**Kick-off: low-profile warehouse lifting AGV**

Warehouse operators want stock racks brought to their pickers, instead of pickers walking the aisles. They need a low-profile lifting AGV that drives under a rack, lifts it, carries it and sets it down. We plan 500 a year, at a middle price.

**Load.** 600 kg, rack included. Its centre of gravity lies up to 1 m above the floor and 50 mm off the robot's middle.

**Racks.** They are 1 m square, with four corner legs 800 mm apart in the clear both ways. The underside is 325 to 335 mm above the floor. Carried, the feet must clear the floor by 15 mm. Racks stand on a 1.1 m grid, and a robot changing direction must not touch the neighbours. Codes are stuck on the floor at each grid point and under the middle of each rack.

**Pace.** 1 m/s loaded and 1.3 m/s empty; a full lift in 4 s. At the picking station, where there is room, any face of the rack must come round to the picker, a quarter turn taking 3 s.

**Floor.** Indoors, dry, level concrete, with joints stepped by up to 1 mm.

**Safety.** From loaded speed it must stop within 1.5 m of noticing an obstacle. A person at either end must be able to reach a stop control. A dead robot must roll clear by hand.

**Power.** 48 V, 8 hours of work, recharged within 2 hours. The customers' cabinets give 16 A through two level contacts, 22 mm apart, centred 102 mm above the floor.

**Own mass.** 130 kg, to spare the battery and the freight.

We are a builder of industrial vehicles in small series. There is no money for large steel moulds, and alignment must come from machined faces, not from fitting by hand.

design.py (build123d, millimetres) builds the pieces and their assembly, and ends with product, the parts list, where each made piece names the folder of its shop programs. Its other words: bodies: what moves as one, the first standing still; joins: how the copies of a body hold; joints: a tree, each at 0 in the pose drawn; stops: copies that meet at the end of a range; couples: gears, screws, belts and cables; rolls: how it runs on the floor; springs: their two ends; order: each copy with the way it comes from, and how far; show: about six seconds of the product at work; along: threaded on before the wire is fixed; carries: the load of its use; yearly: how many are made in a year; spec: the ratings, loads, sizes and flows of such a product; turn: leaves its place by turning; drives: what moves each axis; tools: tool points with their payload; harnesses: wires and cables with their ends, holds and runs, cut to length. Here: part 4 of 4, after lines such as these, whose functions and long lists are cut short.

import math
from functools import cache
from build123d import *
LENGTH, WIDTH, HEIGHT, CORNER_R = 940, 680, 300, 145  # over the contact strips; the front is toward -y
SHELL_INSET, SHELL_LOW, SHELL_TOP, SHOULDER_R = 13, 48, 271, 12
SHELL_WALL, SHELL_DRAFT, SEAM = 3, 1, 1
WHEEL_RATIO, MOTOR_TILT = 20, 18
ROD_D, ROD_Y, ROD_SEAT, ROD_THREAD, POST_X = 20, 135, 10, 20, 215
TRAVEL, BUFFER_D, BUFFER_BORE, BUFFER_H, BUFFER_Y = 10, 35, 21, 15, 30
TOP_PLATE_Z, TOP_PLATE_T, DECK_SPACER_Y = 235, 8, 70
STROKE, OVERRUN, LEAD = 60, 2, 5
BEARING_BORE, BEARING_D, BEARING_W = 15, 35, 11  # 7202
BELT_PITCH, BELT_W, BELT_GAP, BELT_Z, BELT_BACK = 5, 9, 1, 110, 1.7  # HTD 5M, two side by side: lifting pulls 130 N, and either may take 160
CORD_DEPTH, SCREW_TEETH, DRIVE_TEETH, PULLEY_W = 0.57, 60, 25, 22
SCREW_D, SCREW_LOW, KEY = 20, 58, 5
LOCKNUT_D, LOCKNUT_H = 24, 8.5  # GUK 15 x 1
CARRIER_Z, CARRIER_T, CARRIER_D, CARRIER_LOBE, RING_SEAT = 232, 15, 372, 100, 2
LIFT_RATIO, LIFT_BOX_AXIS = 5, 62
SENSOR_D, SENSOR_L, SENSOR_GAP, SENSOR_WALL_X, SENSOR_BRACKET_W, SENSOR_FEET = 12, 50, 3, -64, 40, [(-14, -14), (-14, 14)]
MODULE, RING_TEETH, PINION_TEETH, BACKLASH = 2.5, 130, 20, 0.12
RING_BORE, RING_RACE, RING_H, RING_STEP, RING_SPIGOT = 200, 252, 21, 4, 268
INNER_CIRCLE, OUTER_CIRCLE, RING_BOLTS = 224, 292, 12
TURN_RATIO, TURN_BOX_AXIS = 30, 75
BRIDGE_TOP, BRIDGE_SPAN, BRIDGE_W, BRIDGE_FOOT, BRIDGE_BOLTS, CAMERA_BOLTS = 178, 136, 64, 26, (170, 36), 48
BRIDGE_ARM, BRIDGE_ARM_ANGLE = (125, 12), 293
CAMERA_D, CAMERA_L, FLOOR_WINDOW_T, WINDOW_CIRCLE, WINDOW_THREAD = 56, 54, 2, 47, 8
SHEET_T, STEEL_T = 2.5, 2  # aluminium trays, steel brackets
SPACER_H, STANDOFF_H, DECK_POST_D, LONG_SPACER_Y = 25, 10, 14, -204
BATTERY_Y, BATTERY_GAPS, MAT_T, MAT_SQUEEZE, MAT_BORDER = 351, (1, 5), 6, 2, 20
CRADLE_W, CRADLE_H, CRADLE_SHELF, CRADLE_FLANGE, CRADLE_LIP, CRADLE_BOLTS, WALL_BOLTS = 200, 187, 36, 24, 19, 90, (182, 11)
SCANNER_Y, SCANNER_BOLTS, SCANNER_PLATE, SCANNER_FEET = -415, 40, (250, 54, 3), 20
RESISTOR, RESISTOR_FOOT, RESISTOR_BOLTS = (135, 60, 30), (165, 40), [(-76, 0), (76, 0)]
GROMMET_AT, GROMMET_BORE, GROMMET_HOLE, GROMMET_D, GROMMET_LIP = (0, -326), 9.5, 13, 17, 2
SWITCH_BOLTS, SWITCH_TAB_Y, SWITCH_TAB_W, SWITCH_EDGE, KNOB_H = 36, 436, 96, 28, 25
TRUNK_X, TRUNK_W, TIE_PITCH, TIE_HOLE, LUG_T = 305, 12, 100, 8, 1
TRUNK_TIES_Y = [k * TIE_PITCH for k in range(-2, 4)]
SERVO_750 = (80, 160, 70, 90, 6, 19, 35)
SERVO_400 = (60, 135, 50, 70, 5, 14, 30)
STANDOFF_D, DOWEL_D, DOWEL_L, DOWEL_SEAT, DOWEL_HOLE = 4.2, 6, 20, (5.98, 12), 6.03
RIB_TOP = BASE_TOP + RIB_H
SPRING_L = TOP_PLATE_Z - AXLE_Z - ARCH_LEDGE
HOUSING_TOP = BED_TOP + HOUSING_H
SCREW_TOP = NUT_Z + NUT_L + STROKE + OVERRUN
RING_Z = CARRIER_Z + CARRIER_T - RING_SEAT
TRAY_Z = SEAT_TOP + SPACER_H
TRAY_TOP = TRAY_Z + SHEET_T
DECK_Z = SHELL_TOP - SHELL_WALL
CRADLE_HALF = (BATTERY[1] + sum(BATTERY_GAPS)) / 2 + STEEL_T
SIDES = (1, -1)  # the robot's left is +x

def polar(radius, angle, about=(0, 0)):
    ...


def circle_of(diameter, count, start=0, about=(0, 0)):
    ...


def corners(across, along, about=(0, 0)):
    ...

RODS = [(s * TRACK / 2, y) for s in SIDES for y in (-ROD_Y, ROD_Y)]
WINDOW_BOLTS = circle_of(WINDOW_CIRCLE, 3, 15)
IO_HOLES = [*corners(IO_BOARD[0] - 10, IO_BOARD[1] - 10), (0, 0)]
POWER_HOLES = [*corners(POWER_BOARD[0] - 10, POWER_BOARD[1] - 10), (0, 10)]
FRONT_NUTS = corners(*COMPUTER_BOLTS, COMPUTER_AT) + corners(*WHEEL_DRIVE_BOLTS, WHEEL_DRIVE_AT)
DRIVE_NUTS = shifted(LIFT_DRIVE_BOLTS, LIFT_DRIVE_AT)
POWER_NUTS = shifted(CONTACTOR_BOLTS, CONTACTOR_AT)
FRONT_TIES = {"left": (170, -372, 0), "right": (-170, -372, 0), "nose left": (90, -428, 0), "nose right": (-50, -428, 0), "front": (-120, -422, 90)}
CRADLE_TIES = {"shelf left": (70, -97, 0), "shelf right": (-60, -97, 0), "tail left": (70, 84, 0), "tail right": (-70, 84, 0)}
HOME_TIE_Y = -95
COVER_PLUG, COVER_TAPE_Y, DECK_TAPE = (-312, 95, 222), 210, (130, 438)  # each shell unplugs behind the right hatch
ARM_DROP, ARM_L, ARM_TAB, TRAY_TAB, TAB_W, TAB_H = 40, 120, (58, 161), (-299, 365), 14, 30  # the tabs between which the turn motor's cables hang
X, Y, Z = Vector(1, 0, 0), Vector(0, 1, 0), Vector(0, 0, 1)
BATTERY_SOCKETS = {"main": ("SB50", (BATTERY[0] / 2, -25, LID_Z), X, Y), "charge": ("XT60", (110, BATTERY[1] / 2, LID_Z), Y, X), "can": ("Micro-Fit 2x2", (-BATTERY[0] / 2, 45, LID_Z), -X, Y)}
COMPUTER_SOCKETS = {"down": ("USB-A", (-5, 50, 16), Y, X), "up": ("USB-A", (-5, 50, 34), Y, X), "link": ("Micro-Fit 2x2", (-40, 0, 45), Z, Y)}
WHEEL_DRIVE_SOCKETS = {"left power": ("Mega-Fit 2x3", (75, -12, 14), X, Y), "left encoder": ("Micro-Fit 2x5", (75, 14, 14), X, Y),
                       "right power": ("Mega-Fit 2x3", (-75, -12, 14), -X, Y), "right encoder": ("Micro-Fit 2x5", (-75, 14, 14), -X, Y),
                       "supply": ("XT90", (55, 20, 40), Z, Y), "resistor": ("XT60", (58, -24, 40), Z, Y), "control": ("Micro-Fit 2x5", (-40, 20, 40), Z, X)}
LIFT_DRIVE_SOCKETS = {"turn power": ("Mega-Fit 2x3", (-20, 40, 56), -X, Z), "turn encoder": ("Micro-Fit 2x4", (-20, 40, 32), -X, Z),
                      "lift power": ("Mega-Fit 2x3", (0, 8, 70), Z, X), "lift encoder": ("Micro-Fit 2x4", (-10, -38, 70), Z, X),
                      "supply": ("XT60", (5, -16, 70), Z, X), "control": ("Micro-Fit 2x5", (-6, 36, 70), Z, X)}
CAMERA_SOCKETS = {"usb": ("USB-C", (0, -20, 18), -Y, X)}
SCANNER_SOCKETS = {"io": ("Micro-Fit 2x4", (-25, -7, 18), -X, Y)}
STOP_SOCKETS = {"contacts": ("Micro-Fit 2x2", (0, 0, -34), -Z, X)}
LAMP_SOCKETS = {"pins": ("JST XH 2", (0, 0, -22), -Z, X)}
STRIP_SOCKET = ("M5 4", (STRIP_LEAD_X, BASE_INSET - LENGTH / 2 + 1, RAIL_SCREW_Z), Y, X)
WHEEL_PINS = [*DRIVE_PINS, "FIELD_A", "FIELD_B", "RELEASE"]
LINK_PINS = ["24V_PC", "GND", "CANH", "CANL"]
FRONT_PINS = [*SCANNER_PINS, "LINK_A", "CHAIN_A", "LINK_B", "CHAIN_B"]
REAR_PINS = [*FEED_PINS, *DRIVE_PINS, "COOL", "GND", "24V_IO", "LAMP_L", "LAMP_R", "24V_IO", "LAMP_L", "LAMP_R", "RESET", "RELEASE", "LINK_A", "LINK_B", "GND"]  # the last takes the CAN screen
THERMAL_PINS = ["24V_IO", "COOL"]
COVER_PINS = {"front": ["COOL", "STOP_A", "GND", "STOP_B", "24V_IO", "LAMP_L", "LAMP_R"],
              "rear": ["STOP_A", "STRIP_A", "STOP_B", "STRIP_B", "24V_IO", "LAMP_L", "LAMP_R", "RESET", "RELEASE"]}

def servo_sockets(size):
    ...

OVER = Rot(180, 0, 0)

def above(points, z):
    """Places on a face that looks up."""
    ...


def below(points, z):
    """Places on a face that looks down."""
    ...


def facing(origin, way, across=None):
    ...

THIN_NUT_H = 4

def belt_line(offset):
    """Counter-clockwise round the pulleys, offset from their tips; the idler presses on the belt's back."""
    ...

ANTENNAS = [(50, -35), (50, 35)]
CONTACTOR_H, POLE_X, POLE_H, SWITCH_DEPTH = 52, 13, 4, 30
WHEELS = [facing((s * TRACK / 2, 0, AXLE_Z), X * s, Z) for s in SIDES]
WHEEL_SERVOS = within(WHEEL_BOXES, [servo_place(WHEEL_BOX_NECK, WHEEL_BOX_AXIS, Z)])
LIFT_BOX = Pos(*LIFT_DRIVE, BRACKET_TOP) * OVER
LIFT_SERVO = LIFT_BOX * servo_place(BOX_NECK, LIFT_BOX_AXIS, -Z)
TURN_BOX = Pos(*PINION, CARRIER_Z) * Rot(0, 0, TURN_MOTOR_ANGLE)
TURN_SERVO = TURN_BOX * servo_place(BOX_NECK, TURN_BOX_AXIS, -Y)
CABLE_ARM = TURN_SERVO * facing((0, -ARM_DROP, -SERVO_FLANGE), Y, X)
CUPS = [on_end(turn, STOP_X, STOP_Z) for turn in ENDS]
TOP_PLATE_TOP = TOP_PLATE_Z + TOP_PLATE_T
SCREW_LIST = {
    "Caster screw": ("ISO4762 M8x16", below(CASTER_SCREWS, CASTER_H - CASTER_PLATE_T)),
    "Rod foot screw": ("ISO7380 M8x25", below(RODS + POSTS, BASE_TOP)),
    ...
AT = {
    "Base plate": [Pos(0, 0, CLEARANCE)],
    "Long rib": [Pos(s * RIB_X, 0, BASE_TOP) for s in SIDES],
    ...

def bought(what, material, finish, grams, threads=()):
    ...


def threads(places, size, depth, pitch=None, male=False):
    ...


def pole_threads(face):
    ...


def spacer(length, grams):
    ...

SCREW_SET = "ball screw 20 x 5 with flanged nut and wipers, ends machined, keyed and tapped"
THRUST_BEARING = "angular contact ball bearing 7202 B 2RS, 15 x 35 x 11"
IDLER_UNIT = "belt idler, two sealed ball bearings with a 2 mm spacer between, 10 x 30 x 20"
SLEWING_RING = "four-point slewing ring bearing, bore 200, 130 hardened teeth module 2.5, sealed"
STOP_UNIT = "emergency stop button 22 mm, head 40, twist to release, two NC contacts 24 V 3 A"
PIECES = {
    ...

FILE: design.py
    "Bearing outer ring": bought(THRUST_BEARING, "bearing steel", "steel", 32),
    "Bearing inner ring": bought(THRUST_BEARING, "bearing steel", "steel", 14),
    "Locknut": bought("bearing locknut M15 x 1, self-locking", "steel", "blackened steel", 15, threads([Pos()], BEARING_BORE, LOCKNUT_H, 1)),
    "Ball screw": bought(SCREW_SET, "hardened steel", "steel", 350,
                         threads([OVER], BEARING_BORE, HOUSING_TOP - 2 * BEARING_W - SCREW_LOW + 1, 1, male=True) + threads([Pos(0, 0, SCREW_TOP - SCREW_LOW)], 8, 14)),
    "Ball nut": bought(SCREW_SET, "hardened steel", "steel", 300),
    "Screw pulley": bought(f"timing pulley HTD 5M, {SCREW_TEETH} teeth, bore 15 with keyway", "aluminium", "aluminium", 380),
    "Drive pulley": bought(f"timing pulley HTD 5M, {DRIVE_TEETH} teeth, bore 14 with keyway", "steel", "blackened steel", 115),
    "Belt": bought(f"timing belt HTD {BELT_PITCH * round(belt_line(CORD_DEPTH).length / BELT_PITCH)}-5M-{BELT_W}", "rubber CR", "black rubber", 42),
    "Idler inner ring": bought(IDLER_UNIT, "bearing steel", "steel", 16),
    "Idler roller": bought(IDLER_UNIT, "bearing steel", "steel", 55),
    "Slewing inner ring": bought(SLEWING_RING, "hardened steel", "steel", 2900, threads(above(circle_of(INNER_CIRCLE, 4, 45), RING_H), 4, 10)),
    "Slewing gear ring": bought(SLEWING_RING, "hardened steel", "steel", 5200, threads(above(circle_of(OUTER_CIRCLE, RING_BOLTS), RING_STEP + RING_H), 8, RING_H)),
    "Proximity sensor": bought("inductive proximity sensor M12, range 6 mm on steel and 2 on aluminium, PNP 24 V, with cable", "brass", "nickel", 35, threads([Pos()], SENSOR_D, SENSOR_L, 1, male=True)),
    "Sensor nut": bought("sensor nut M12 x 1", "brass", "nickel", 4, threads([OVER], SENSOR_D, THIN_NUT_H, 1)),
    "Camera": bought("code-reading camera with cross-polarised LED ring light, USB 5 V 4 W", "aluminium", "black paint", 190, threads(above(WINDOW_BOLTS, CAMERA_L), 3, WINDOW_THREAD)),
    "Laser scanner": bought("laser obstacle scanner 24 V 4 W, 50 x 50 x 70, range 3 m, eight fields chosen by three inputs, two stop outputs and a warning", "PC", "black plastic", 130,
                            threads(below(corners(SCANNER_BOLTS, SCANNER_BOLTS), 0), 3, 7)),
    "Battery": bought("LiFePO4 battery 48 V 24 Ah in a metal case, with BMS protection, thermistors, 40 A main fuse and a switched charging port with 20 A fuse", "steel", "#23456e paint", 11500),
    "Computer": bought("fanless computer 24 V 18 W with CAN and Wi-Fi", "aluminium", "dark grey paint", 800, threads(below(ANTENNAS, 45), 6.35, 7, 0.7, male=True)),
    "Antenna": bought("Wi-Fi stub antenna, SMA", "ABS", "black plastic", 8, threads([OVER], 6.35, 8, 0.7)),
    "Wheel drive": bought("twin servo drive 48 V, 2 x 20 A, 50 A peak, CAN, ramped safe stops SS1 and SS2, brake outputs with release input, 25 A chopper at 57 V", "aluminium", "aluminium", 700),
    "Lift drive": bought("twin servo drive 48 V, 2 x 12 A, 30 A peak, CAN, ramped safe stop SS1, brake outputs, encoder backup", "aluminium", "aluminium", 450),
    "Brake resistor": bought("aluminium-clad flameproof brake resistor 3 ohm, pulses of 25 kJ in 25 s, with NC thermal switch 70 C and leads", "aluminium", "aluminium", 480),  # the 200 W size
    "Grommet": bought(f"rubber grommet, bore {GROMMET_BORE}, for a {GROMMET_HOLE} hole in {SHEET_T} sheet", "silicone", "black rubber", 1),
    "Contactor": bought("sealed DC contactor 48 V 100 A, coil 24 V 4 W with leads", "PBT", "black plastic", 200, pole_threads(Pos(0, 0, CONTACTOR_H))),
    "Main switch": bought("rotary main switch with circuit breaker 80 V DC 40 A", "PBT", "red plastic", 130,
                          threads(above(corners(SWITCH_BOLTS, SWITCH_BOLTS), 0), 4, 10) + pole_threads(Pos(0, 0, -SWITCH_DEPTH) * OVER)),
    "Contact strip": bought("safety edge, EPDM profile with two NC switch cores 24 V, trips within 2 mm, 11 mm overtravel, made to length with M5 socket", "rubber EPDM", "black rubber", 480),
    "Stop button": bought(STOP_UNIT, "PA6", "black plastic", 30, threads([Pos()], 22, 14, 1, male=True)),
    "Stop button head": bought(STOP_UNIT, "PA6", "#b5160e plastic", 12),
    "Stop button nut": bought("panel nut M22 x 1", "brass", "nickel", 8, threads([OVER], 22, THIN_NUT_H, 1)),
    "Signal lamp": bought("amber LED panel lamp 16 mm, 24 V 0.5 W", "PC", "#f08018 plastic", 8, threads([Pos()], 16, 14, 1, male=True)),
    **{name: bought("push button 16 mm, NO contact 24 V 2 A", "PA6", f"{colour} plastic", 10, threads([Pos()], 16, 14, 1, male=True))
       for name, colour in (("Reset button", "blue"), ("Release button", "black"))},
    "Lamp nut": bought("panel nut M16 x 1", "brass", "nickel", 4, threads([OVER], 16, THIN_NUT_H, 1)),
    "Spacer": spacer(SPACER_H, 16),
    "Long spacer": spacer(TRAY_Z - RIB_TOP, 53),
    "Arch dowel": {"bought": f"ISO2338 {DOWEL_D}x{DOWEL_L}"},
    "Bed dowel": {"bought": f"ISO2338 {DOWEL_D}x{DOWEL_L}"},
    "Bracket washer": {"bought": "ISO7089 M6"},
    "Camera nut": {"bought": "ISO10511 M4"},
    "Jack nut": {"bought": "ISO4032 M8"},
    "Strap nut": {"bought": "CLINCH M5"},
    "Tray nut": {"bought": "CLINCH M4"},
    "Block nut": {"bought": "CLINCH M4"},
    "Standoff": {"bought": f"STANDOFF M3x{STANDOFF_H}"},
    "Block insert": {"bought": "INSERT M5x8"},
    **{name: {"bought": standard} for name, (standard, _) in SCREW_LIST.items()},
}
PIECES["Plate screw"]["finish"] = "blackened steel"


# ================================================================ bodies and joints
def one(name, number=1):
    return f"{name}-{number}"


def copies(name, *numbers):
    return [one(name, k) for k in numbers or range(1, len(AT[name]) + 1)]


def share(name, k, of):
    """The numbers of the copies that belong to the k-th of several like groups."""
    count = len(AT[name]) // of
    return range((k - 1) * count + 1, k * count + 1)


def shares(names, k, of):
    return [copy for name in names for copy in copies(name, *share(name, k, of))]


def every(*names):
    return [copy for name in names for copy in copies(name)]


def hinge(name, on, place, axis, **more):
    return {"name": name, "type": "hinge", "on": on, "moves": name, "at": list(place.position), "axis": list(axis), **more}


def way_out(place):
    return [round(v, 6) for v in Plane(place).z_dir]


NAMED_SIDES = list(enumerate(("left", "right"), 1))
BODIES = {
    "frame": ["Base plate-1"],
    "carriage": every("Lift carrier", "Ball nut", "Nut housing", "Ball nut screw", "Guide sleeve", "Guide bush", "Carrier screw", "Turn gearbox", "Turn servo", "Turn gearbox screw",
                      "Cable arm", "Guard skirt", "Skirt screw", "Slewing inner ring", "Ring screw", "Camera hood", "Camera window", "Hood screw") + shares(["Small servo screw"], 2, 2),
    "plate": every("Load plate", "Slewing gear ring", "Pad", "Plate screw", "Home target screw"),
    "pinion": ["Pinion-1", "Turn gearbox output-1", "Shaft washer-2", "Shaft screw-2"],
    "turn rotor": ["Turn servo rotor-1", "Turn gearbox input-1", "Coupling set screw-4"],
    "drive pulley": ["Drive pulley-1", "Lift gearbox output-1", "Shaft washer-1", "Shaft screw-1"],
    "lift rotor": ["Lift servo rotor-1", "Lift gearbox input-1", "Coupling set screw-3"],
    "idler": ["Idler roller-1"],
}
JOINTS = [
    {"name": "lift", "type": "slide", "on": "frame", "moves": "carriage", "at": [0, 0, CARRIER_Z], "axis": [0, 0, 1], "range": [-OVERRUN, STROKE + OVERRUN]},
    {"name": "turn", "type": "hinge", "on": "carriage", "moves": "plate", "at": [0, 0, RING_Z + RING_H / 2], "axis": [0, 0, 1]},
    hinge("pinion", "carriage", TURN_BOX, Z),
    hinge("turn rotor", "carriage", TURN_SERVO, way_out(TURN_SERVO)),
    hinge("drive pulley", "frame", LIFT_BOX, Z),
    hinge("lift rotor", "frame", LIFT_SERVO, way_out(LIFT_SERVO)),
    hinge("idler", "frame", AT["Idler roller"][0], Z),
]
COUPLES = []
for k, screw in enumerate(AT["Screw pulley"], 1):
    BODIES[f"screw {k}"] = shares(["Ball screw", "Screw pulley", "Pulley spacer", "Bearing inner ring", "Locknut", "Stop collar", "Collar screw"], k, 3)
    JOINTS.append(hinge(f"screw {k}", "frame", screw, Z))
    COUPLES.append({"follows": f"screw {k}", "drive": "lift", "ratio": -360 / LEAD, "between": [one("Ball screw", k), one("Ball nut", k)], "unit": True})
COUPLES += [
    {"follows": "drive pulley", "drive": "screw 1", "between": ["Drive pulley-1", "Screw pulley-1"], "belt": "Belt-1"},
    {"follows": "idler", "drive": "drive pulley", "between": ["Idler roller-1", "Drive pulley-1"], "belt": "Belt-2", "crossed": True},
    {"follows": "lift rotor", "drive": "drive pulley", "ratio": LIFT_RATIO, "between": ["Lift gearbox input-1", "Lift gearbox output-1"], "unit": True},
    {"follows": "pinion", "drive": "turn", "ratio": -RING_TEETH / PINION_TEETH, "between": ["Pinion-1", "Slewing gear ring-1"]},
    {"follows": "turn rotor", "drive": "pinion", "ratio": TURN_RATIO, "between": ["Turn gearbox input-1", "Turn gearbox output-1"], "unit": True},
]
STOPS = [{"joint": "lift", "at": -OVERRUN, "between": ["Guide sleeve-1", "Post foot-1"]}, {"joint": "lift", "at": STROKE + OVERRUN, "between": ["Ball nut-1", "Stop collar-1"]}]
SPRINGS = []
for k, side in NAMED_SIDES:
    unit = f"{side} drive unit"
    BODIES[unit] = shares(["Arched carrier", "Ball bushing", "Bushing screw", "Arch dowel", "Gearbox plate", "Arch screw", "Wheel gearbox", "Wheel gearbox screw", "Wheel servo",
                           "Wheel servo screw"], k, 2) + shares(["Buffer"], k + 2, 4)
    BODIES[f"{side} wheel"] = shares(["Wheel hub", "Tyre", "Wheel gearbox output", "Wheel screw"], k, 2)
    BODIES[f"{side} rotor"] = shares(["Wheel servo rotor", "Wheel gearbox input"], k, 2) + [one("Coupling set screw", k)]
    JOINTS += [{"name": f"{side} suspension", "type": "slide", "on": "frame", "moves": unit, "at": list(WHEELS[k - 1].position), "axis": [0, 0, 1], "range": [-TRAVEL, TRAVEL]},
               hinge(f"{side} wheel", unit, WHEELS[k - 1], X), hinge(f"{side} rotor", unit, WHEEL_SERVOS[k - 1], way_out(WHEEL_SERVOS[k - 1]))]
    COUPLES.append({"follows": f"{side} rotor", "drive": f"{side} wheel", "ratio": WHEEL_RATIO * SIDES[k - 1], "between": [one("Wheel gearbox input", k), one("Wheel gearbox output", k)], "unit": True})
    STOPS += [{"joint": f"{side} suspension", "at": -TRAVEL, "between": [one("Ball bushing", 2 * k), one("Buffer", 2 * k)]},
              {"joint": f"{side} suspension", "at": TRAVEL, "between": [one("Buffer", 4 + 2 * k), one("Top plate", k)]}]
    SPRINGS += [{"copy": one("Suspension spring", n), "from": ["frame", [*RODS[n - 1], TOP_PLATE_Z]], "to": [unit, [*RODS[n - 1], TOP_PLATE_Z - SPRING_L]]} for n in share("Suspension spring", k, 2)]
for k in range(1, 5):
    BODIES[f"caster {k} swivel"], BODIES[f"caster {k} wheels"] = [one("Caster fork", k)], [one("Caster wheels", k)]
    JOINTS += [hinge(f"caster {k} swivel", "frame", AT["Caster fork"][k - 1], Z), hinge(f"caster {k} wheels", f"caster {k} swivel", AT["Caster wheels"][k - 1], X)]

TRAY_OF_NUT = ["Front tray-1"] * len(FRONT_NUTS) + ["Drive tray-1"] * len(DRIVE_NUTS) + ["Power tray-1"] * len(POWER_NUTS)
TRAY_OF_STANDOFF = ["Front tray-1"] * len(IO_HOLES) + ["Power tray-1"] * len(POWER_HOLES)
SHELLS = {1: ("Front shell-1", (2, 3)), 2: ("Rear shell-1", (1, 4))}  # with its nut strips
JOINS = [
    *[[copy, "Base plate-1", "weld"] for copy in every("Long rib", "Middle rib", "Bed rib", "Outrigger", "Front side rib", "Rear side rib", "Rim", "Caster seat", "Loop guard")],  # MAG fillets, stitched
    *[[one(rib, k), one("Long rib", k), "weld"] for rib in ("Front side rib", "Rear side rib") for k in (1, 2)],
    *[[middle, rib, "weld"] for middle in every("Middle rib", "Bed rib") for rib in copies("Long rib")],
    *[[one("Outrigger", k), other, "weld"] for k in range(1, 5) for other in (one("Caster seat", k), one("Long rib", 2 - k % 2))],
    *[[one("Tyre", k), one("Wheel hub", k), "overmould"] for k in (1, 2)],
    *[[copy, one("Arched carrier", k), "press"] for k in (1, 2) for copy in shares(["Arch dowel"], k, 2)],
    *[[copy, one("Arched carrier", k), "glue"] for k in (1, 2) for copy in shares(["Buffer"], k + 2, 4)],
    *[[one("Buffer", n), one(rib, k), "glue"] for k in (1, 2) for n, rib in zip(share("Buffer", k, 4), ("Front side rib", "Rear side rib"))],
    *[[one("Bed dowel", k), one("Long rib", k), "press"] for k in (1, 2)],
    *[[one("Guide bush", k), one("Guide sleeve", k), "press"] for k in (1, 2, 3)],
    *[[copy, tray, "press"] for copy, tray in zip(every("Tray nut", "Standoff"), TRAY_OF_NUT + TRAY_OF_STANDOFF)],
    *[[copy, sheet, "press"] for copy, sheet in zip(copies("Strap nut"), ("Cradle wall-1", "Battery cradle-1"))],
    *[[copy, sheet, "press"] for copy, sheet in zip(copies("Block nut"), ["Cradle wall-1"] * 4 + ["Battery cradle-1"] * 2)],
    *[[copy, "Charging block-1", "press"] for copy in copies("Block insert")],
    *[[copy, shell, "glue"] for k, (shell, strips) in SHELLS.items() for copy in (one("Bezel", k), one("Button cup", k), *copies("Nut strip", *strips))],
    *[[one("Contact strip", k), one("Bumper rail", k), "snap"] for k in (1, 2)],
    ["Camera window-1", "Camera hood-1", "glue"],
    ["Camera tube-1", "Base plate-1", "glue"],
    ["Tube seal-1", "Camera tube-1", "glue"],
    ["Battery mat-1", "Battery cradle-1", "glue"],
    ["Pad-1", "Load plate-1", "glue"],
]


# ================================================================ order of assembly
UP, DOWN = [0, 0, 1], [0, 0, -1]


def put(what, way=UP, travel=300):
    return [{"put": [what] if isinstance(what, str) else what, "from": list(way), "travel": travel}]


def first(*what):
    return [{"put": list(what)}]


def fit(name, *numbers, travel=45):
    """Each copy goes in along its own axis; those that share a way share a step."""
    ways = {}
    for k in numbers or range(1, len(AT[name]) + 1):
        ways.setdefault(tuple(way_out(AT[name][k - 1])), []).append(one(name, k))
    return [{"put": some, "from": list(way), "travel": travel} for way, some in ways.items()]


def fit_share(name, k, of, travel=45):
    return fit(name, *share(name, k, of), travel=travel)


def group(name, steps, way=UP, travel=300):
    return [{"group": name, "steps": steps}, *put(f"@{name}", way, travel)]


def back(place):
    return [-v for v in way_out(place)]


def gearbox(name, k=1):
    return [one(f"{name} gearbox{part}", k) for part in ("", " input", " output")]


def servo(name, k=1):
    return put([one(f"{name} servo", k), one(f"{name} servo rotor", k)], back(AT[f"{name} servo"][k - 1]), 60)


def drive_unit(k, side):
    out = way_out(WHEELS[k - 1])
    return group(f"{side} drive unit", [
        *first(one("Arched carrier", k)), *fit_share("Arch dowel", k, 2), *fit_share("Buffer", k + 2, 4), *put(shares(["Ball bushing"], k, 2), DOWN), *fit_share("Bushing screw", k, 2, 110),
        *put(one("Gearbox plate", k), back(WHEELS[k - 1])), *fit_share("Arch screw", k, 2), *put(gearbox("Wheel", k), back(WHEELS[k - 1])), *fit_share("Wheel gearbox screw", k, 2),
        *servo("Wheel", k), *fit_share("Wheel servo screw", k, 2, 190), *fit("Coupling set screw", k),
        *group(f"{side} wheel", [*first(one("Wheel hub", k)), {"put": [one("Tyre", k)], "in_place": "poured"}], out),
        *fit_share("Wheel screw", k, 2)])


def lift_screw(k):
    return [*group(f"bearing unit {k}", [*first(one("Bearing housing", k)), *[step for n in share("Bearing outer ring", k, 3) for step in put([one("Bearing outer ring", n), one("Bearing inner ring", n)])],
                                         *fit("Bearing cap", k), *fit_share("Cap screw", k, 3)]),
            *fit_share("Housing screw", k, 3), *fit("Pulley spacer", k),
            *group(f"lift screw {k}", [*first(one("Ball screw", k), one("Ball nut", k)), *fit("Stop collar", k), *fit("Collar screw", k),
                                       *put(one("Nut housing", k)), *fit_share("Ball nut screw", k, 3), *put(one("Screw pulley", k), DOWN)]),
            *put(one("Locknut", k), DOWN)]


def shell_group(k, way):
    shell, strips = SHELLS[k]
    lamps = share("Signal lamp", k, 2)
    return group(shell[:-2].lower(), [
        *first(shell), *fit("Bezel", k), *fit("Button cup", k), *[step for n in strips for step in put(one("Nut strip", n), DOWN)],
        *put([one("Stop button", k), one("Stop button head", k)], way_out(CUPS[k - 1]), 90), *fit("Stop button nut", k), *fit("Signal lamp", *lamps), *fit("Lamp nut", *lamps),
        *(fit("Reset button") + fit("Lamp nut", 5) + fit("Release button") + fit("Lamp nut", 6) if k == 2 else [])], way, 520)


ORDER = [
    # frame and casters
    *first("Base plate-1"), *put(copies("Long rib")), *put(every("Middle rib", "Bed rib", "Outrigger", "Front side rib", "Rear side rib", "Loop guard")), *put(copies("Caster seat")), *put(copies("Rim")),
    *[step for k in range(1, 5) for step in put(shares(["Caster plate", "Caster fork", "Caster wheels"], k, 4), DOWN)], *fit("Caster screw", travel=130),
    *fit("Bed dowel"), *put("Camera tube-1"), *put("Tube seal-1"), *put("Brake resistor-1"), *fit("Resistor screw"),
    # drive units
    *put(every("Suspension rod", "Inner post")), *fit("Rod foot screw"), *put(copies("Buffer", 1, 2, 3, 4)),
    *[step for k, side in NAMED_SIDES for step in drive_unit(k, side)],
    *put(copies("Suspension spring")), *put("Top plate-1"),
    *group("home sensor", [*first("Top plate-2"), *fit("Proximity sensor", 3, travel=70), *fit("Sensor nut", 5, 6)]), *fit("Rod top screw", travel=60),
    *[step for k in (1, 2) for step in put(shares(["Jack nut"], k, 2), way_out(WHEELS[k - 1]), 60)], *fit("Jack screw", travel=230),
    # lift, built on its bed
    *group("lift", [
        *first("Lift bed-1"), *put(every("Guide post", "Idler pin")), *fit("Post screw"), *put(copies("Post foot")), *fit("Foot screw"),
        *put(["Idler inner ring-1", "Idler roller-1"]), *fit("Idler washer"), *fit("Shaft screw", 3),
        *[step for k in (1, 2, 3) for step in lift_screw(k)],
        *group("lift gear", [*first(*gearbox("Lift")), *put("Motor bracket-1", DOWN), *fit("Lift gearbox screw"), *put("Drive pulley-1", DOWN), *fit("Shaft washer", 1), *fit("Shaft screw", 1)]),
        {"put": copies("Belt"), "in_place": "wound"},  # endless belts, dropped over the screws and slipped on with the bracket slack
        *fit("Bracket washer"), *fit("Bracket screw"), *servo("Lift"), *fit_share("Small servo screw", 1, 2, 160), *fit("Coupling set screw", 3),
        *group("limit sensors", [*first("Sensor bracket-1"), *fit("Proximity sensor", 1, 2), *fit("Sensor nut", 1, 2, 3, 4)]),
        *group("cameras", [*first("Camera bridge-1"), *fit("Camera", travel=130), *fit("Camera screw"), *fit("Camera nut")]), *fit("Bridge screw", travel=200),
        *[step for k in (1, 2, 3) for step in group(f"guide {k}", [*first(one("Guide sleeve", k)), *put(one("Guide bush", k), DOWN)])]]),
    *fit("Bed screw"), *fit("Floor window", travel=130), *fit("Window screw", travel=130),
    # carrier, turn drive and slewing ring
    *group("carrier", [*first("Lift carrier-1"), *put(gearbox("Turn"), DOWN), *fit("Turn gearbox screw"), *servo("Turn"),
                       *fit("Small servo screw", 5, 6, travel=160), *fit("Coupling set screw", 4), *put("Guard skirt-1"), *fit("Skirt screw")]),
    *fit("Carrier screw"), *put("Cable arm-1", back(TURN_SERVO)), *fit("Small servo screw", 7, 8, travel=160),
    *put(["Slewing inner ring-1", "Slewing gear ring-1"]), *fit("Ring screw"), *fit("Pinion"), *fit("Shaft washer", 2), *fit("Shaft screw", 2),
    *group("hood", [*first("Camera hood-1"), *put("Camera window-1", DOWN)]), *fit("Hood screw"),
    # electrics
    *group("scanner", [*first("Scanner plate-1"), *put("Laser scanner-1"), *fit("Scanner screw")]),
    *group("cradle", [*first("Battery cradle-1"), *fit("Strap nut", 2), *fit("Block nut", 5, 6), *put("Battery mat-1")]),
    *fit("Rib screw"), *fit("Spacer"), *fit("Long spacer"),
    *group("front tray", [*first("Front tray-1"), *fit("Tray nut", *range(1, 9)), *put(shares(["Standoff"], 1, 2), DOWN), *fit("Grommet"), *put(["IO board-1", "Computer-1", "Wheel drive-1"]),
                          *fit_share("Board screw", 1, 2), *fit("Unit screw", *range(1, 9)), *fit("Antenna")]),
    *group("drive tray", [*first("Drive tray-1"), *fit("Tray nut", 9, 10), *put("Lift drive-1"), *fit("Unit screw", 9, 10)]),
    *group("power tray", [*first("Power tray-1"), *fit("Tray nut", 11, 12), *put(shares(["Standoff"], 2, 2), DOWN), *put("Main switch-1", [0, -1, 0]), *fit("Switch screw"),
                          *put(["Power board-1", "Contactor-1"]), *fit_share("Board screw", 2, 2), *fit("Unit screw", 11, 12)], [1, 0, 0]),
    *fit("Tray screw", travel=160), *fit("Terminal screw", travel=100), *fit("Deck post"), {"put": ["Battery-1"], "path": [[0, 0, CRADLE_LIP - 5], [0, 200, 0]]},
    *group("cradle wall", [*first("Cradle wall-1"), *fit("Strap nut", 1), *fit("Block nut", 1, 2, 3, 4),
                           *group("charging block", [*first("Charging block-1"), *fit("Block insert"), *fit("Charging contact"), *fit("Contact screw")], [0, 1, 0]), *fit("Block screw")], [0, 1, 0]),
    *fit("Wall screw"), *fit("Battery strap"), *fit("Strap screw"),
    # bumper, plate and covers, which slide on and off under the plate
    *put("Bumper rail-1", [0, -1, 0], 520), *put("Bumper rail-2", [0, 1, 0], 520), *fit("Rail screw"),
    *put("Contact strip-1", [0, -1, 0], 520), *put("Contact strip-2", [0, 1, 0], 520),
    *group("plate", [*first("Load plate-1"), *fit("Pad"), *fit("Home target screw")]), *fit("Plate screw", travel=60),
    *shell_group(1, [0, -1, 0]), *shell_group(2, [0, 1, 0]), *fit("Deck screw"), *fit("Side hatch"), *fit("Hatch screw"), *fit("Side sill"), *fit("Sill screw"),
]


# ================================================================ wiring
# +48V       battery with 40 A fuse > main switch, 40 A > power board J1
# BUS        power board J2 > contactor > J2; a relay fed from COIL precharges it through a PTC, and CLOSE follows once BUS_SENSE has risen
# 48V_WHEEL  40 A fuse > J3 > wheel drive > left and right wheel servo, each with brake and encoder
# Chopper    with the contactor open it holds the bus at 57 V: 3 ohm take 1080 W, and a safe stop returns 900 W from 1.5 m/s, or 540 J loaded
#            Shorted, it puts 770 W into the resistor, whose thermal switch opens after 17 of its 25 kJ.
# COOL       24V_IO > IO board J9 > that thermal switch > K1, K2 and the contactor's coil: a trip cuts the battery off the bus until it is reset
# 48V_LIFT   15 A fuse > J4 > lift drive > lift and turn servo, each with brake and encoder
# +24V       4 A fuse > 5 A converter > J5 > rear harness > IO board J1
# 24V_DRV    3 A fuse > logic and brakes of both drives (IO board J1, J3)
# 24V_PC     2 A fuse > computer (IO board J4) > 5 V by USB to both cameras
# 24V_IO     1 A fuse > scanner, lamps, buttons, relays, sounder, 3.3 V; home and limit sensors (IO board J5 to J7)
# Chain A    COOL > front stop button > rear stop button > rear strip > front strip > relay K1
# Chain B    GND > the second contacts of the same four > relay K2; a short between the chains blows the fuse
#            K1 and K2 hold themselves, and only the reset button picks them up, through K3. Each starts a ramped stop
#            of both drives, which ends with the torque off and the brakes shut; their contacts in series feed COIL.
# RUN        the controller's switch in the feed of those contacts: its own stop or restart cuts STO_A, STO_B and COIL, and leaves K1 and K2 alone
# Scanner    the controller picks the field by speed and task; FIELD_A and FIELD_B halt the wheels alone, under power
# Release    with the chains open, the held button lifts the wheels' brakes, so that the robot can be pushed clear
# CAN        computer > IO board > wheel drive, lift drive > battery; the two end units hold the terminators
# Screens    CAN runs aft as a screened twisted pair, grounded at the IO board; each encoder cable's drain wire has a pin to the case of drive and motor
def vector(v):
    return [round(c, 3) for c in v]


def plug(name, number, socket, **more):
    kind, mouth, out, row = socket
    face = Plane(AT[name][number - 1] * facing(mouth, out, row))
    return {"on": one(name, number), "by": kind, "at": vector(face.origin), "out": vector(face.z_dir), "row": vector(face.x_dir), **more}


def header(board, reference, **more):
    return {"board": f"{board} board-1", "ref": reference, **more}


def cover_plug(way, out, **more):
    """One half of the inline pair between the frame and a shell."""
    x, y, z = COVER_PLUG
    return {"by": f"Micro-Fit 2x{4 if way < 0 else 5}", "at": [x, way * y, z], "out": [0, out, 0], "row": [0, 0, 1], **more}


def lug(name, number, out):
    seat = AT[name][number - 1]
    return {"on": one(name, number), "by": "ring M5", "at": vector((seat * Pos(0, 0, -LUG_T)).position), "out": vector(out), "row": way_out(seat)}


def lead(name, number, at, out):
    face = Plane(AT[name][number - 1] * facing(at, out))
    return {"on": one(name, number), "by": "lead", "at": vector(face.origin), "out": vector(face.z_dir)}


def tie(copy, bridge, z):
    x, y, heading = bridge
    return {"tie": copy, "at": [x, y, z], "along": vector((*polar(1, heading), 0))}


def tray_tie(name, bundle):
    return {name: tie("Front tray-1", FRONT_TIES[name], TRAY_TOP + bundle / 2)}


def cradle_ties(kind, copy, bundle):
    return {name: tie(copy, (x, BATTERY_Y + y, heading), RIB_TOP + CRADLE_H + bundle / 2) for name, (x, y, heading) in CRADLE_TIES.items() if kind in name}


def trunk_ties(k, count, bundle):
    return {f"trunk {n}": tie(one("Top plate", k), (SIDES[k - 1] * TRUNK_X, y, 90), TOP_PLATE_TOP + bundle / 2) for n, y in enumerate(TRUNK_TIES_Y[:count], 1)}


def trunk(count):
    """From tie to tie along a top plate, front to rear."""
    return [item for n in range(1, count + 1) for item in (f"trunk {n}", TIE_PITCH + 1)][:-1]


def fork(at, along):
    return {"at": list(at), "along": vector(along)}


def tape(copy, at, along):
    return {"by": "tape", "on": copy, "at": vector(at), "along": vector(along)}


def in_corner(side, way, angle, z, bundle):
    """A place on a shell's inner wall, and the way along it; angle 0 is where the side wall ends."""
    x, y = polar(CORNER_R - SHELL_INSET - SHELL_WALL - (z - SHELL_LOW) * math.tan(math.radians(SHELL_DRAFT)) - bundle / 2, angle, (WIDTH / 2 - CORNER_R, LENGTH / 2 - CORNER_R))
    across, along = polar(1, angle + 90)
    return (side * x, way * y, z), (side * across, way * along, 0)


def braided(*via):
    return {"via": list(via), "cover": "braid"}


def twisted(*via):
    return {"via": list(via), "cover": "twisted"}


def harness(name, ends, runs, after="Battery strap-1", **more):
    return {"name": name, "after": after, "ends": ends, "runs": runs, **more}


def servo_ends(name, number, size, drive, table, axis):
    return {**{f"motor {kind}": plug(f"{name} servo", number, socket) for kind, socket in servo_sockets(size).items()},
            **{f"drive {kind}": plug(drive, 1, table[f"{axis} {kind}"], keyed="coding rib") for kind in servo_sockets(size)}}


def motor_wires(size, amps):
    cores = [("U", size, "brown", amps), ("V", size, "black", amps), ("W", size, "grey", amps), ("FRAME", size, "green-yellow", 0), ("BRAKE+", 1.5, "red", 0.5), ("BRAKE-", 1.5, "blue", 0.5)]
    return [[net, f"drive power.{pin}", f"motor power.{pin}", f"{mm2} mm2 silicone {colour}", load] for pin, (net, mm2, colour, load) in enumerate(cores, 1)]


def cable(kind, start, end, cores):
    return {"kind": kind, "from": start, "to": end, "cores": [[net, str(pin), str(pin), colour, 0.1] for pin, (net, colour) in enumerate(cores.items(), 1)]}


def can_cable(start, start_pins, end, end_pins, screen="SCREEN"):
    """The pins are those of CANH, CANL and the drain wire."""
    cores = zip(("CANH", "CANL", screen), start_pins, end_pins, ("yellow", "green", "drain"))
    return {"kind": "2x0.22 screened twisted pair cable, 120 ohm", "d": 4, "from": start, "to": end, "cores": [[net, str(a), str(b), colour, 0.05] for net, a, b, colour in cores]}

def supply_wires(rail, size, amps):
    return [["GND", "board.1", "supply.1", f"{size} silicone black", amps], [rail, "board.2", "supply.2", f"{size} silicone red", amps]]


WIRE_OF = {"+24V": ("AWG18 red", 3.5), "GND": ("AWG18 black", 3.5), "24V_DRV": ("AWG22 red", 1.1), "24V_PC": ("AWG22 red", 1.1), "24V_IO": ("AWG26 red", 0.2), "COOL": ("AWG26 orange", 0.2),
           "CANH": ("AWG24 yellow", 0.05), "CANL": ("AWG24 green", 0.05),
           **{f"{stage}_{chain}": (f"AWG26 {colour}", 0.05) for stage in ("STOP", "STRIP", "LINK", "CHAIN") for chain, colour in (("A", "orange"), ("B", "violet"))}}
HEAVY_RETURNS = ("board", "drive", "computer")


def wire(net, start, end):
    light = net == "GND" and not end.startswith(HEAVY_RETURNS)
    return [net, start, end, *(("AWG26 black", 0.2) if light else WIRE_OF.get(net, ("AWG26 blue", 0.2)))]


def fanned(nets, targets, start="io"):
    """One wire from each pin of a plug; targets are ends with their pins."""
    pins = [f"{end}.{pin}" for end, some in targets for pin in some]
    return [wire(net, f"{start}.{k}", pin) for k, (net, pin) in enumerate(zip(nets, pins), 1)]


def cover_harness(k, name):
    """Taped into its shell on the bench, outboard of the deck posts."""
    shell, way, rear = SHELLS[k][0], -SIDES[k - 1], name == "rear"
    (x, _, z), _ = start = in_corner(-1, way, 0, COVER_PLUG[2], 5)
    holds = {"side": tape(shell, (x, way * COVER_TAPE_Y, z), Y), "corner": tape(shell, *start), "branch": tape(shell, *in_corner(-1, way, 45, z, 5)),
             "deck": tape(shell, (0, way * DECK_TAPE[1], DECK_Z - 1.5), X)}
    ends = {"plug": cover_plug(way, way, mates=f"Rear.{name} cover", after=f"@{name} shell"), "stop": plug("Stop button", k, STOP_SOCKETS["contacts"])}
    runs = [braided("plug", 110, [-308, way * 147, z], "side", 116, "corner", 97, "branch"), twisted("branch", 180, [-225, way * 428, z], [-178, way * 392, z], [-152, way * 376, 216], "stop"),
            twisted("branch", 100, "right drop"), twisted("branch", 172, [-205, way * 438, 256], "right deck", 131, "deck", 131, "left deck", 162, [205, way * 444, 245], "left drop")]
    for side, s, lamp in zip(("left", "right"), SIDES, share("Signal lamp", k, 2)):
        ends[f"{side} lamp"] = plug("Signal lamp", lamp, LAMP_SOCKETS["pins"])
        holds |= {f"{side} drop": tape(shell, in_corner(s, way, 80, 170, 4)[0], -Z), f"{side} deck": tape(shell, (s * DECK_TAPE[0], way * DECK_TAPE[1], DECK_Z - 1.5), X)}
        runs.append(twisted(f"{side} drop", 125, [s * 215, way * 447, 128], [s * 200, way * 425, 121], [s * 185, way * 413, 121], f"{side} lamp"))
    if rear:
        ends |= {button.lower(): plug(f"{button} button", 1, LAMP_SOCKETS["pins"], keyed=f"{colour} housing") for button, colour in (("Reset", "blue"), ("Release", "black"))}
        runs += [twisted("right drop", 105, [-205, 432, 150], [-176, 410, 151], "reset"), twisted("right drop", 140, [-200, 424, 150], [-150, 402, 151], "release")]
    wires = fanned(COVER_PINS[name], [("stop", range(1, 5)), ("left lamp", (1, 2)), ("right lamp", [2]), ("reset", [2]), ("release", [2])], "plug")
    feed = ["plug.5", "right lamp.1", *["reset.1", "release.1"] * rear]
    return harness(f"{name.capitalize()} cover", ends, runs, one("Lamp nut", 6 if rear else 2), holds=holds, wires=wires + [wire("24V_IO", *pair) for pair in zip(feed, feed[1:])])


def sensor_cable(name, number, reference, signal, via, **more):
    return harness(name, {"sensor": lead("Proximity sensor", number, (0, 0, -SENSOR_L), -Z), "io": header("IO", reference, keyed="housing colour")}, [["sensor", *via, "io"]],
                   cables=[cable("3x0.14 cable", "io", "sensor", {"24V_IO": "brown", "GND": "blue", signal: "black"})], **more)


ENCODER_CABLE = cable("6x0.14 screened robot cable, twisted pairs", "drive encoder", "motor encoder",
                      {"+5V": "red", "0V": "black", "DATA+": "green", "DATA-": "yellow", "BACKUP+": "grey", "BACKUP-": "pink", "SCREEN": "drain"})
WHEEL_ENCODER_CABLE = cable("8x0.14 screened robot cable, twisted pairs", "drive encoder", "motor encoder",  # at power-up A, B and Z carry the commutation tracks
                            {"+5V": "red", "0V": "black", "A+": "green", "A-": "yellow", "B+": "grey", "B-": "pink", "Z+": "white", "Z-": "brown", "SCREEN": "drain"})
HEAVY, WHEEL_AMPS, MAIN_AMPS = "10 mm2", 37, 39  # both wheels at their rating, and the 24 V rail; lift and turn work only while the wheels stand or creep
CHOPPER_AMPS = 19
HEAVY_RED = f"{HEAVY} silicone red"
REAR_TARGETS = [("board", range(1, 6)), ("drive", range(1, 7)), ("front cover", (1, 3, 5, 6, 7)), ("rear cover", range(5, 10)), ("strip", (2, 4))]
HARNESSES = [
    harness("Battery lead",
            {"battery": plug("Battery", 1, BATTERY_SOCKETS["main"]), "line": lug("Terminal screw", 1, Z), "load": lug("Terminal screw", 2, X), "board": header("Power", "J1", keyed="the only male XT90", mm2=10)},
            [["line", 135, [148, 388, 243], [172, 366, 250], [183, 340, 247], "battery", 155, [205, 330, 243], [240, 358, 222], "board"], ["load", 115, [212, 396, 212], [238, 374, 214], "board"]],
            wires=[["BATTERY", "battery.1", "line.1", HEAVY_RED, MAIN_AMPS], ["+48V", "load.1", "board.2", HEAVY_RED, MAIN_AMPS], ["GND", "battery.2", "board.1", f"{HEAVY} silicone black", MAIN_AMPS]]),
    harness("Contactor loop", {"board": header("Power", "J2", keyed="red housing", mm2=10), "line": lug("Terminal screw", 3, Y), "load": lug("Terminal screw", 4, Y)},
            [["board", 160, [260, 328, 216], [252, 270, 203], "line"], ["board", 150, [266, 325, 210], [266, 270, 199], "load"]],
            wires=[["+48V", "board.2", "line.1", HEAVY_RED, MAIN_AMPS], ["BUS", "board.1", "load.1", HEAVY_RED, MAIN_AMPS]]),
    harness("Coil lead", {"coil": lead("Contactor", 1, (*polar(24, 135), 10), polar(1, 135)), "board": header("Power", "J6")}, [twisted("coil", 95, [228, 258, 158], [216, 282, 180], "board")],
            wires=fanned(("COIL", "CLOSE"), [("coil", (1, 2))], "board")),
    harness("Charging lead", {"battery": plug("Battery", 1, BATTERY_SOCKETS["charge"]), "plus": lug("Contact screw", 1, X), "minus": lug("Contact screw", 3, X)},
            [["battery", 155, [107, 444, 225], [104, 442, 135], "plus"], ["battery", 185, [113, 444, 225], [111, 442, 112], "minus"]],
            wires=[["CHARGE+", "battery.2", "plus.1", "AWG12 silicone red", 16], ["CHARGE-", "battery.1", "minus.1", "AWG12 silicone black", 16]]),
    harness("Wheel drive supply", {"board": header("Power", "J3", keyed="yellow housing", mm2=10), "supply": plug("Wheel drive", 1, WHEEL_DRIVE_SOCKETS["supply"], mm2=10)},
            [braided("board", 160, [282, 288, 228], [294, 255, 251], *trunk(5)[::-1], 365, [275, -275, 251], [170, -340, 248], [75, -358, 238], "supply")],
            holds=trunk_ties(1, 5, 14), wires=supply_wires("48V_WHEEL", HEAVY, WHEEL_AMPS)),
    harness("Brake resistor lead",
            {"resistor": lead("Brake resistor", 1, (RESISTOR[0] / 2, 0, RESISTOR[2] - 10), X), "io": header("IO", "J9", fitted_in_place=True),
             "drive": plug("Wheel drive", 1, WHEEL_DRIVE_SOCKETS["resistor"], fitted_in_place=True)},
            [braided("resistor", 150, [80, -308, 70], [48, -316, 94], [8, -324, 108], "tray", 175, [4, -334, 205], [32, -376, 232], "drive"), twisted("tray", 86, [-2, -324, 172], [-9, -312, 182], [-18, -300, 172], "io")],
            holds={"tray": {"by": "Grommet-1", **fork((*GROMMET_AT, TRAY_Z + SHEET_T / 2), Z)}},
            wires=[[net, f"drive.{pin}", f"resistor.{pin}", "AWG12 silicone white", CHOPPER_AMPS] for pin, net in enumerate(("CHOPPER", "48V_WHEEL"), 1)] + fanned(THERMAL_PINS, [("resistor", (3, 4))])),
    harness("Lift motor",
            {"board": header("Power", "J4"), "supply": plug("Lift drive", 1, LIFT_DRIVE_SOCKETS["supply"]), **servo_ends("Lift", 1, SERVO_400, "Lift drive", LIFT_DRIVE_SOCKETS, "lift")},
            [braided("board", 225, [225, 288, 215], [140, 266, 246], "shelf left"), braided("motor power", 150, [174, 255, 258], "shelf left"), ["motor encoder", 155, [169, 237, 258], "shelf left"],
             braided("shelf left", 133, [0, 254, 254], "shelf right"), braided("shelf right", 150, [-122, 264, 252], [-147, 298, 250], "supply"),
             braided("shelf right", 175, [-122, 266, 256], [-144, 318, 256], "drive power"), ["shelf right", 150, [-135, 262, 250], "drive encoder"]],
            holds=cradle_ties("shelf", "Battery cradle-1", 13), wires=supply_wires("48V_LIFT", "AWG14", 10) + motor_wires(1.5, 10), cables=[ENCODER_CABLE]),
    harness("Turn motor", servo_ends("Turn", 1, SERVO_400, "Lift drive", LIFT_DRIVE_SOCKETS, "turn"),
            [braided("motor power", 112, [-274, 282, 152], "arm"), ["motor encoder", 94, [-272, 273, 140], "arm"], braided("arm", 160, [-302, 319, 56], "tray"),
             braided("tray", 163, [-279, 364, 182], "drive power"), ["tray", 149, [-279, 364, 160], "drive encoder"]],
            holds={"arm": {"tie": "Cable arm-1", **fork(vector((CABLE_ARM * Pos(ARM_TAB[0] + STEEL_T + 6, ARM_TAB[1], -TAB_H / 2)).position), -Z)},
                   "tray": {"tie": "Drive tray-1", **fork((TRAY_TAB[0], TRAY_TAB[1] - SHEET_T - 6, TRAY_Z - 10), -Z)}},
            wires=motor_wires(1.5, 10), cables=[ENCODER_CABLE]),
    *[harness(f"{side.capitalize()} wheel motor", servo_ends("Wheel", k, SERVO_750, "Wheel drive", WHEEL_DRIVE_SOCKETS, side),
              [braided("motor power", 270, [s * 296, -308, 160 - 8 * s], [s * 240, -370, 148], side, 90, "drive power"),
               ["motor encoder", 275, [s * 296, -308, 160 + 8 * s], [s * 240, -368, 152], side, 90, "drive encoder"]],
              holds=tray_tie(side, 14), wires=motor_wires(2.5, 19), cables=[WHEEL_ENCODER_CABLE]) for (k, side), s in zip(NAMED_SIDES, SIDES)],
    harness("Wheel drive control", {"io": header("IO", "J3"), "drive": plug("Wheel drive", 1, WHEEL_DRIVE_SOCKETS["control"], keyed="coding rib")},
            [twisted("io", 100, [-37, -318, 195], [-39, -340, 210], "drive")], wires=fanned(WHEEL_PINS, [("drive", range(1, 10))])),
    harness("Computer link", {"io": header("IO", "J4"), "computer": plug("Computer", 1, COMPUTER_SOCKETS["link"])},
            [twisted("io", 110, [-14, -250, 198], [10, -262, 215], "computer")], wires=fanned(LINK_PINS, [("computer", range(1, 5))])),
    *[harness(name, {"camera": plug("Camera", k, CAMERA_SOCKETS["usb"]), "computer": plug("Computer", 1, COMPUTER_SOCKETS[way], keyed="either socket serves")},
              [["camera", near, "arm", far, "computer"]], holds={"arm": tie("Camera bridge-1", (*polar(out, BRIDGE_ARM_ANGLE), BRIDGE_ARM_ANGLE), z)},
              cables=[{"kind": "USB cable", "d": 4, "from": "computer", "to": "camera", "amps": 0.8}])
      for k, name, way, near, far, out, z in ((1, "Floor camera", "down", 72, 120, 100, BRIDGE_TOP - SHEET_T - 2.5), (2, "Rack camera", "up", 85, 105, 112, BRIDGE_TOP + 2.5))],
    sensor_cable("Lower limit", 1, "J6", "LIFT_LOW", [165, [-108, -166, 146], [-95, -198, 172], [-60, -222, 182]]),
    sensor_cable("Upper limit", 2, "J7", "LIFT_HIGH", [175, [-108, -166, 186], [-92, -200, 186], [-42, -224, 188]]),
    sensor_cable("Home sensor", 3, "J5", "HOME", [125, [-216, -20, 201], [-223, -58, 223], "bar", 230, [-205, -150, 232], [-125, -212, 205]],
                 holds={"bar": tie("Top plate-2", (-POST_X - 10, HOME_TIE_Y, 90), TOP_PLATE_Z - 2.5)}),
    harness("Front", {"io": header("IO", "J2"), "scanner": plug("Laser scanner", 1, SCANNER_SOCKETS["io"]), "strip": plug("Contact strip", 1, STRIP_SOCKET)},
            [braided("io", 150, [-105, -322, 186], [-110, -348, 190], [-117, -390, 175], "front", 165, [-121, -442, 142], [-121, -447, 120], [-105, -435, 85], "scanner"),
             twisted("front", 80, [-108, -433, 141], "nose right", 142, "nose left", 185, [136, -444, 138], [138, -442, 100], [134, -420, 78], [139, -404, 48], "strip")],
            after="Contact strip-2",
            holds={**tray_tie("front", 6), **tray_tie("nose right", 3.5), **tray_tie("nose left", 3.5)},
            wires=fanned(FRONT_PINS, [("scanner", range(1, 9)), ("strip", range(1, 5))])),
    harness("Rear", {"io": header("IO", "J1"), "board": header("Power", "J5"), "drive": plug("Lift drive", 1, LIFT_DRIVE_SOCKETS["control"], keyed="coding rib"),
                     "battery": plug("Battery", 1, BATTERY_SOCKETS["can"], keyed="coding rib"), "strip": plug("Contact strip", 2, STRIP_SOCKET),
                     "front cover": cover_plug(-1, 1, mates="Front cover.plug"), "rear cover": cover_plug(1, -1, mates="Rear cover.plug")},
            [braided("io", 295, [-132, -258, 225], [-205, -262, 252], [-285, -250, 252], *trunk(6), 155, [-280, 365, 253], "branch"),
             braided("trunk 2", 115, [-315, -66, 247], [-316, -44, 235], [-314, -62, 222], "front cover"), braided("trunk 3", 94, [-315, 32, 246], [-316, 58, 231], "rear cover"),
             braided("branch", 70, [-172, 370, 242], "drive"), ["drive", 220, [-166, 346, 246], [-198, 328, 249], [-228, 358, 245], [-208, 393, 243], "battery"],
             twisted("branch", 170, [-140, 418, 250], [-106, 422, 225], "wall", 180, [-106, 422, 110], [-132, 420, 76], [-139, 404, 48], "strip"),
             braided("branch", 155, [-135, 420, 255], "tail right", 146, [0, 435, 253], "tail left", 230, [110, 430, 256], [178, 405, 248], [189, 372, 215], "board")],
            after="Contact strip-2",
            holds={**trunk_ties(2, 6, 10), "branch": fork((-205, 380, 255), X), "wall": {"tie": "Cradle wall-1", **fork((-CRADLE_W / 2 - 1.5, BATTERY_Y + CRADLE_HALF, 180), -Z)},
                   **cradle_ties("tail", "Cradle wall-1", 6)},
            wires=[*[single for single in fanned(REAR_PINS, REAR_TARGETS) if not single[0].startswith("CAN")],
                   wire("STOP_A", "front cover.2", "rear cover.1"), wire("STOP_B", "front cover.4", "rear cover.3"), wire("STRIP_A", "rear cover.2", "strip.1"), wire("STRIP_B", "rear cover.4", "strip.3")],
            cables=[can_cable("io", (8, 9, 24), "drive", (3, 4, 7), "GND>SCREEN"), can_cable("drive", (8, 9, 10), "battery", (3, 4, 1))]),
    *[cover_harness(k, name) for k, name in enumerate(COVER_PINS, 1)],
]

# Limits of use
# Floor   dry and level, steps to 1 mm: the springs put 600 N on each tyre, loaded or empty, and the casters take the rack
#         Loaded, it rolls over 1 mm from 0.1 m/s and 2 mm from 0.15; stopped with both casters at such an edge, it turns round and drives off for a run at it.
# Rack    its centre within 50 of the plate's axis and 1000 of the floor; loaded, the robot runs straight and turns on the spot
# Ramps   0.5 m/s2 in work; a safe stop brakes with 30 N m a wheel, 0.9 m/s2 loaded, under the tyres' grip at mu 0.6 and the 2.9 m/s2 that tips it
#         From 1.2 m/s that takes 0.8 m, and 1.1 m skidding on dust (mu 0.4): the scanner's field for that speed reaches 1.5 m.
# Speed   it backs only with the lift down, to dock or to come free, at 0.1 m/s, which is also its limit with the scanner's shortest field
PAYLOAD_KG = 600

product = {
    "name": "Low-profile warehouse lifting AGV",
    "yearly": 500,
    "pieces": PIECES,
    "bodies": BODIES,
    "joins": JOINS,
    "joints": JOINTS,
    "stops": STOPS,
    "couples": COUPLES,
    "springs": SPRINGS,
    "drives": [
        # The peaks are the drives' current limits.
        # 2.4 N m x 20 x 0.9; 1.2 m/s loaded, and 1.5 m/s empty at 3180 rpm
        *[{"joint": f"{side} wheel", "by": [one("Wheel servo", k), one("Wheel servo rotor", k)], "rated": 43, "peak": 105, "speed": 955, "brake": True} for k, side in NAMED_SIDES],
        # 1.27 N m x 5 x 2.4 x 0.9, on a lead of 5 at 80%
        {"joint": "lift", "by": ["Lift servo-1", "Lift servo rotor-1"], "rated": 13000, "peak": 20000, "speed": 20, "brake": True},
        # 1.27 N m x 30 x 6.5 x 0.83
        {"joint": "turn", "by": ["Turn servo-1", "Turn servo rotor-1"], "rated": 200, "peak": 350, "speed": 90, "brake": True},
    ],
    "tools": [{"on": "Pad-1", "at": [0, 0, HEIGHT], "payload_kg": PAYLOAD_KG}],
    "carries": [{"on": ["Pad-1"], "newtons": round(PAYLOAD_KG * 9.81)}],
    "rolls": {"along": [0, -1, 0], "wheels": [*[[f"{side} wheel", one("Tyre", k)] for k, side in NAMED_SIDES], *[[f"caster {k} wheels", one("Caster wheels", k)] for k in range(1, 5)]]},
    "harnesses": HARNESSES,
    "order": ORDER,
    "show": [{"move": {"roll": 400}, "seconds": 1.5}, {"move": {"lift": STROKE}, "seconds": 3}, {"move": {"turn": 180}, "seconds": 3},
             {"move": {"roll": 800}, "seconds": 2}, {"move": {"lift": 0}, "seconds": 3}],
    "spec": {"size": [WIDTH, LENGTH, HEIGHT], "grams": 130000, "volts": 48, "run_hours": 8},
}
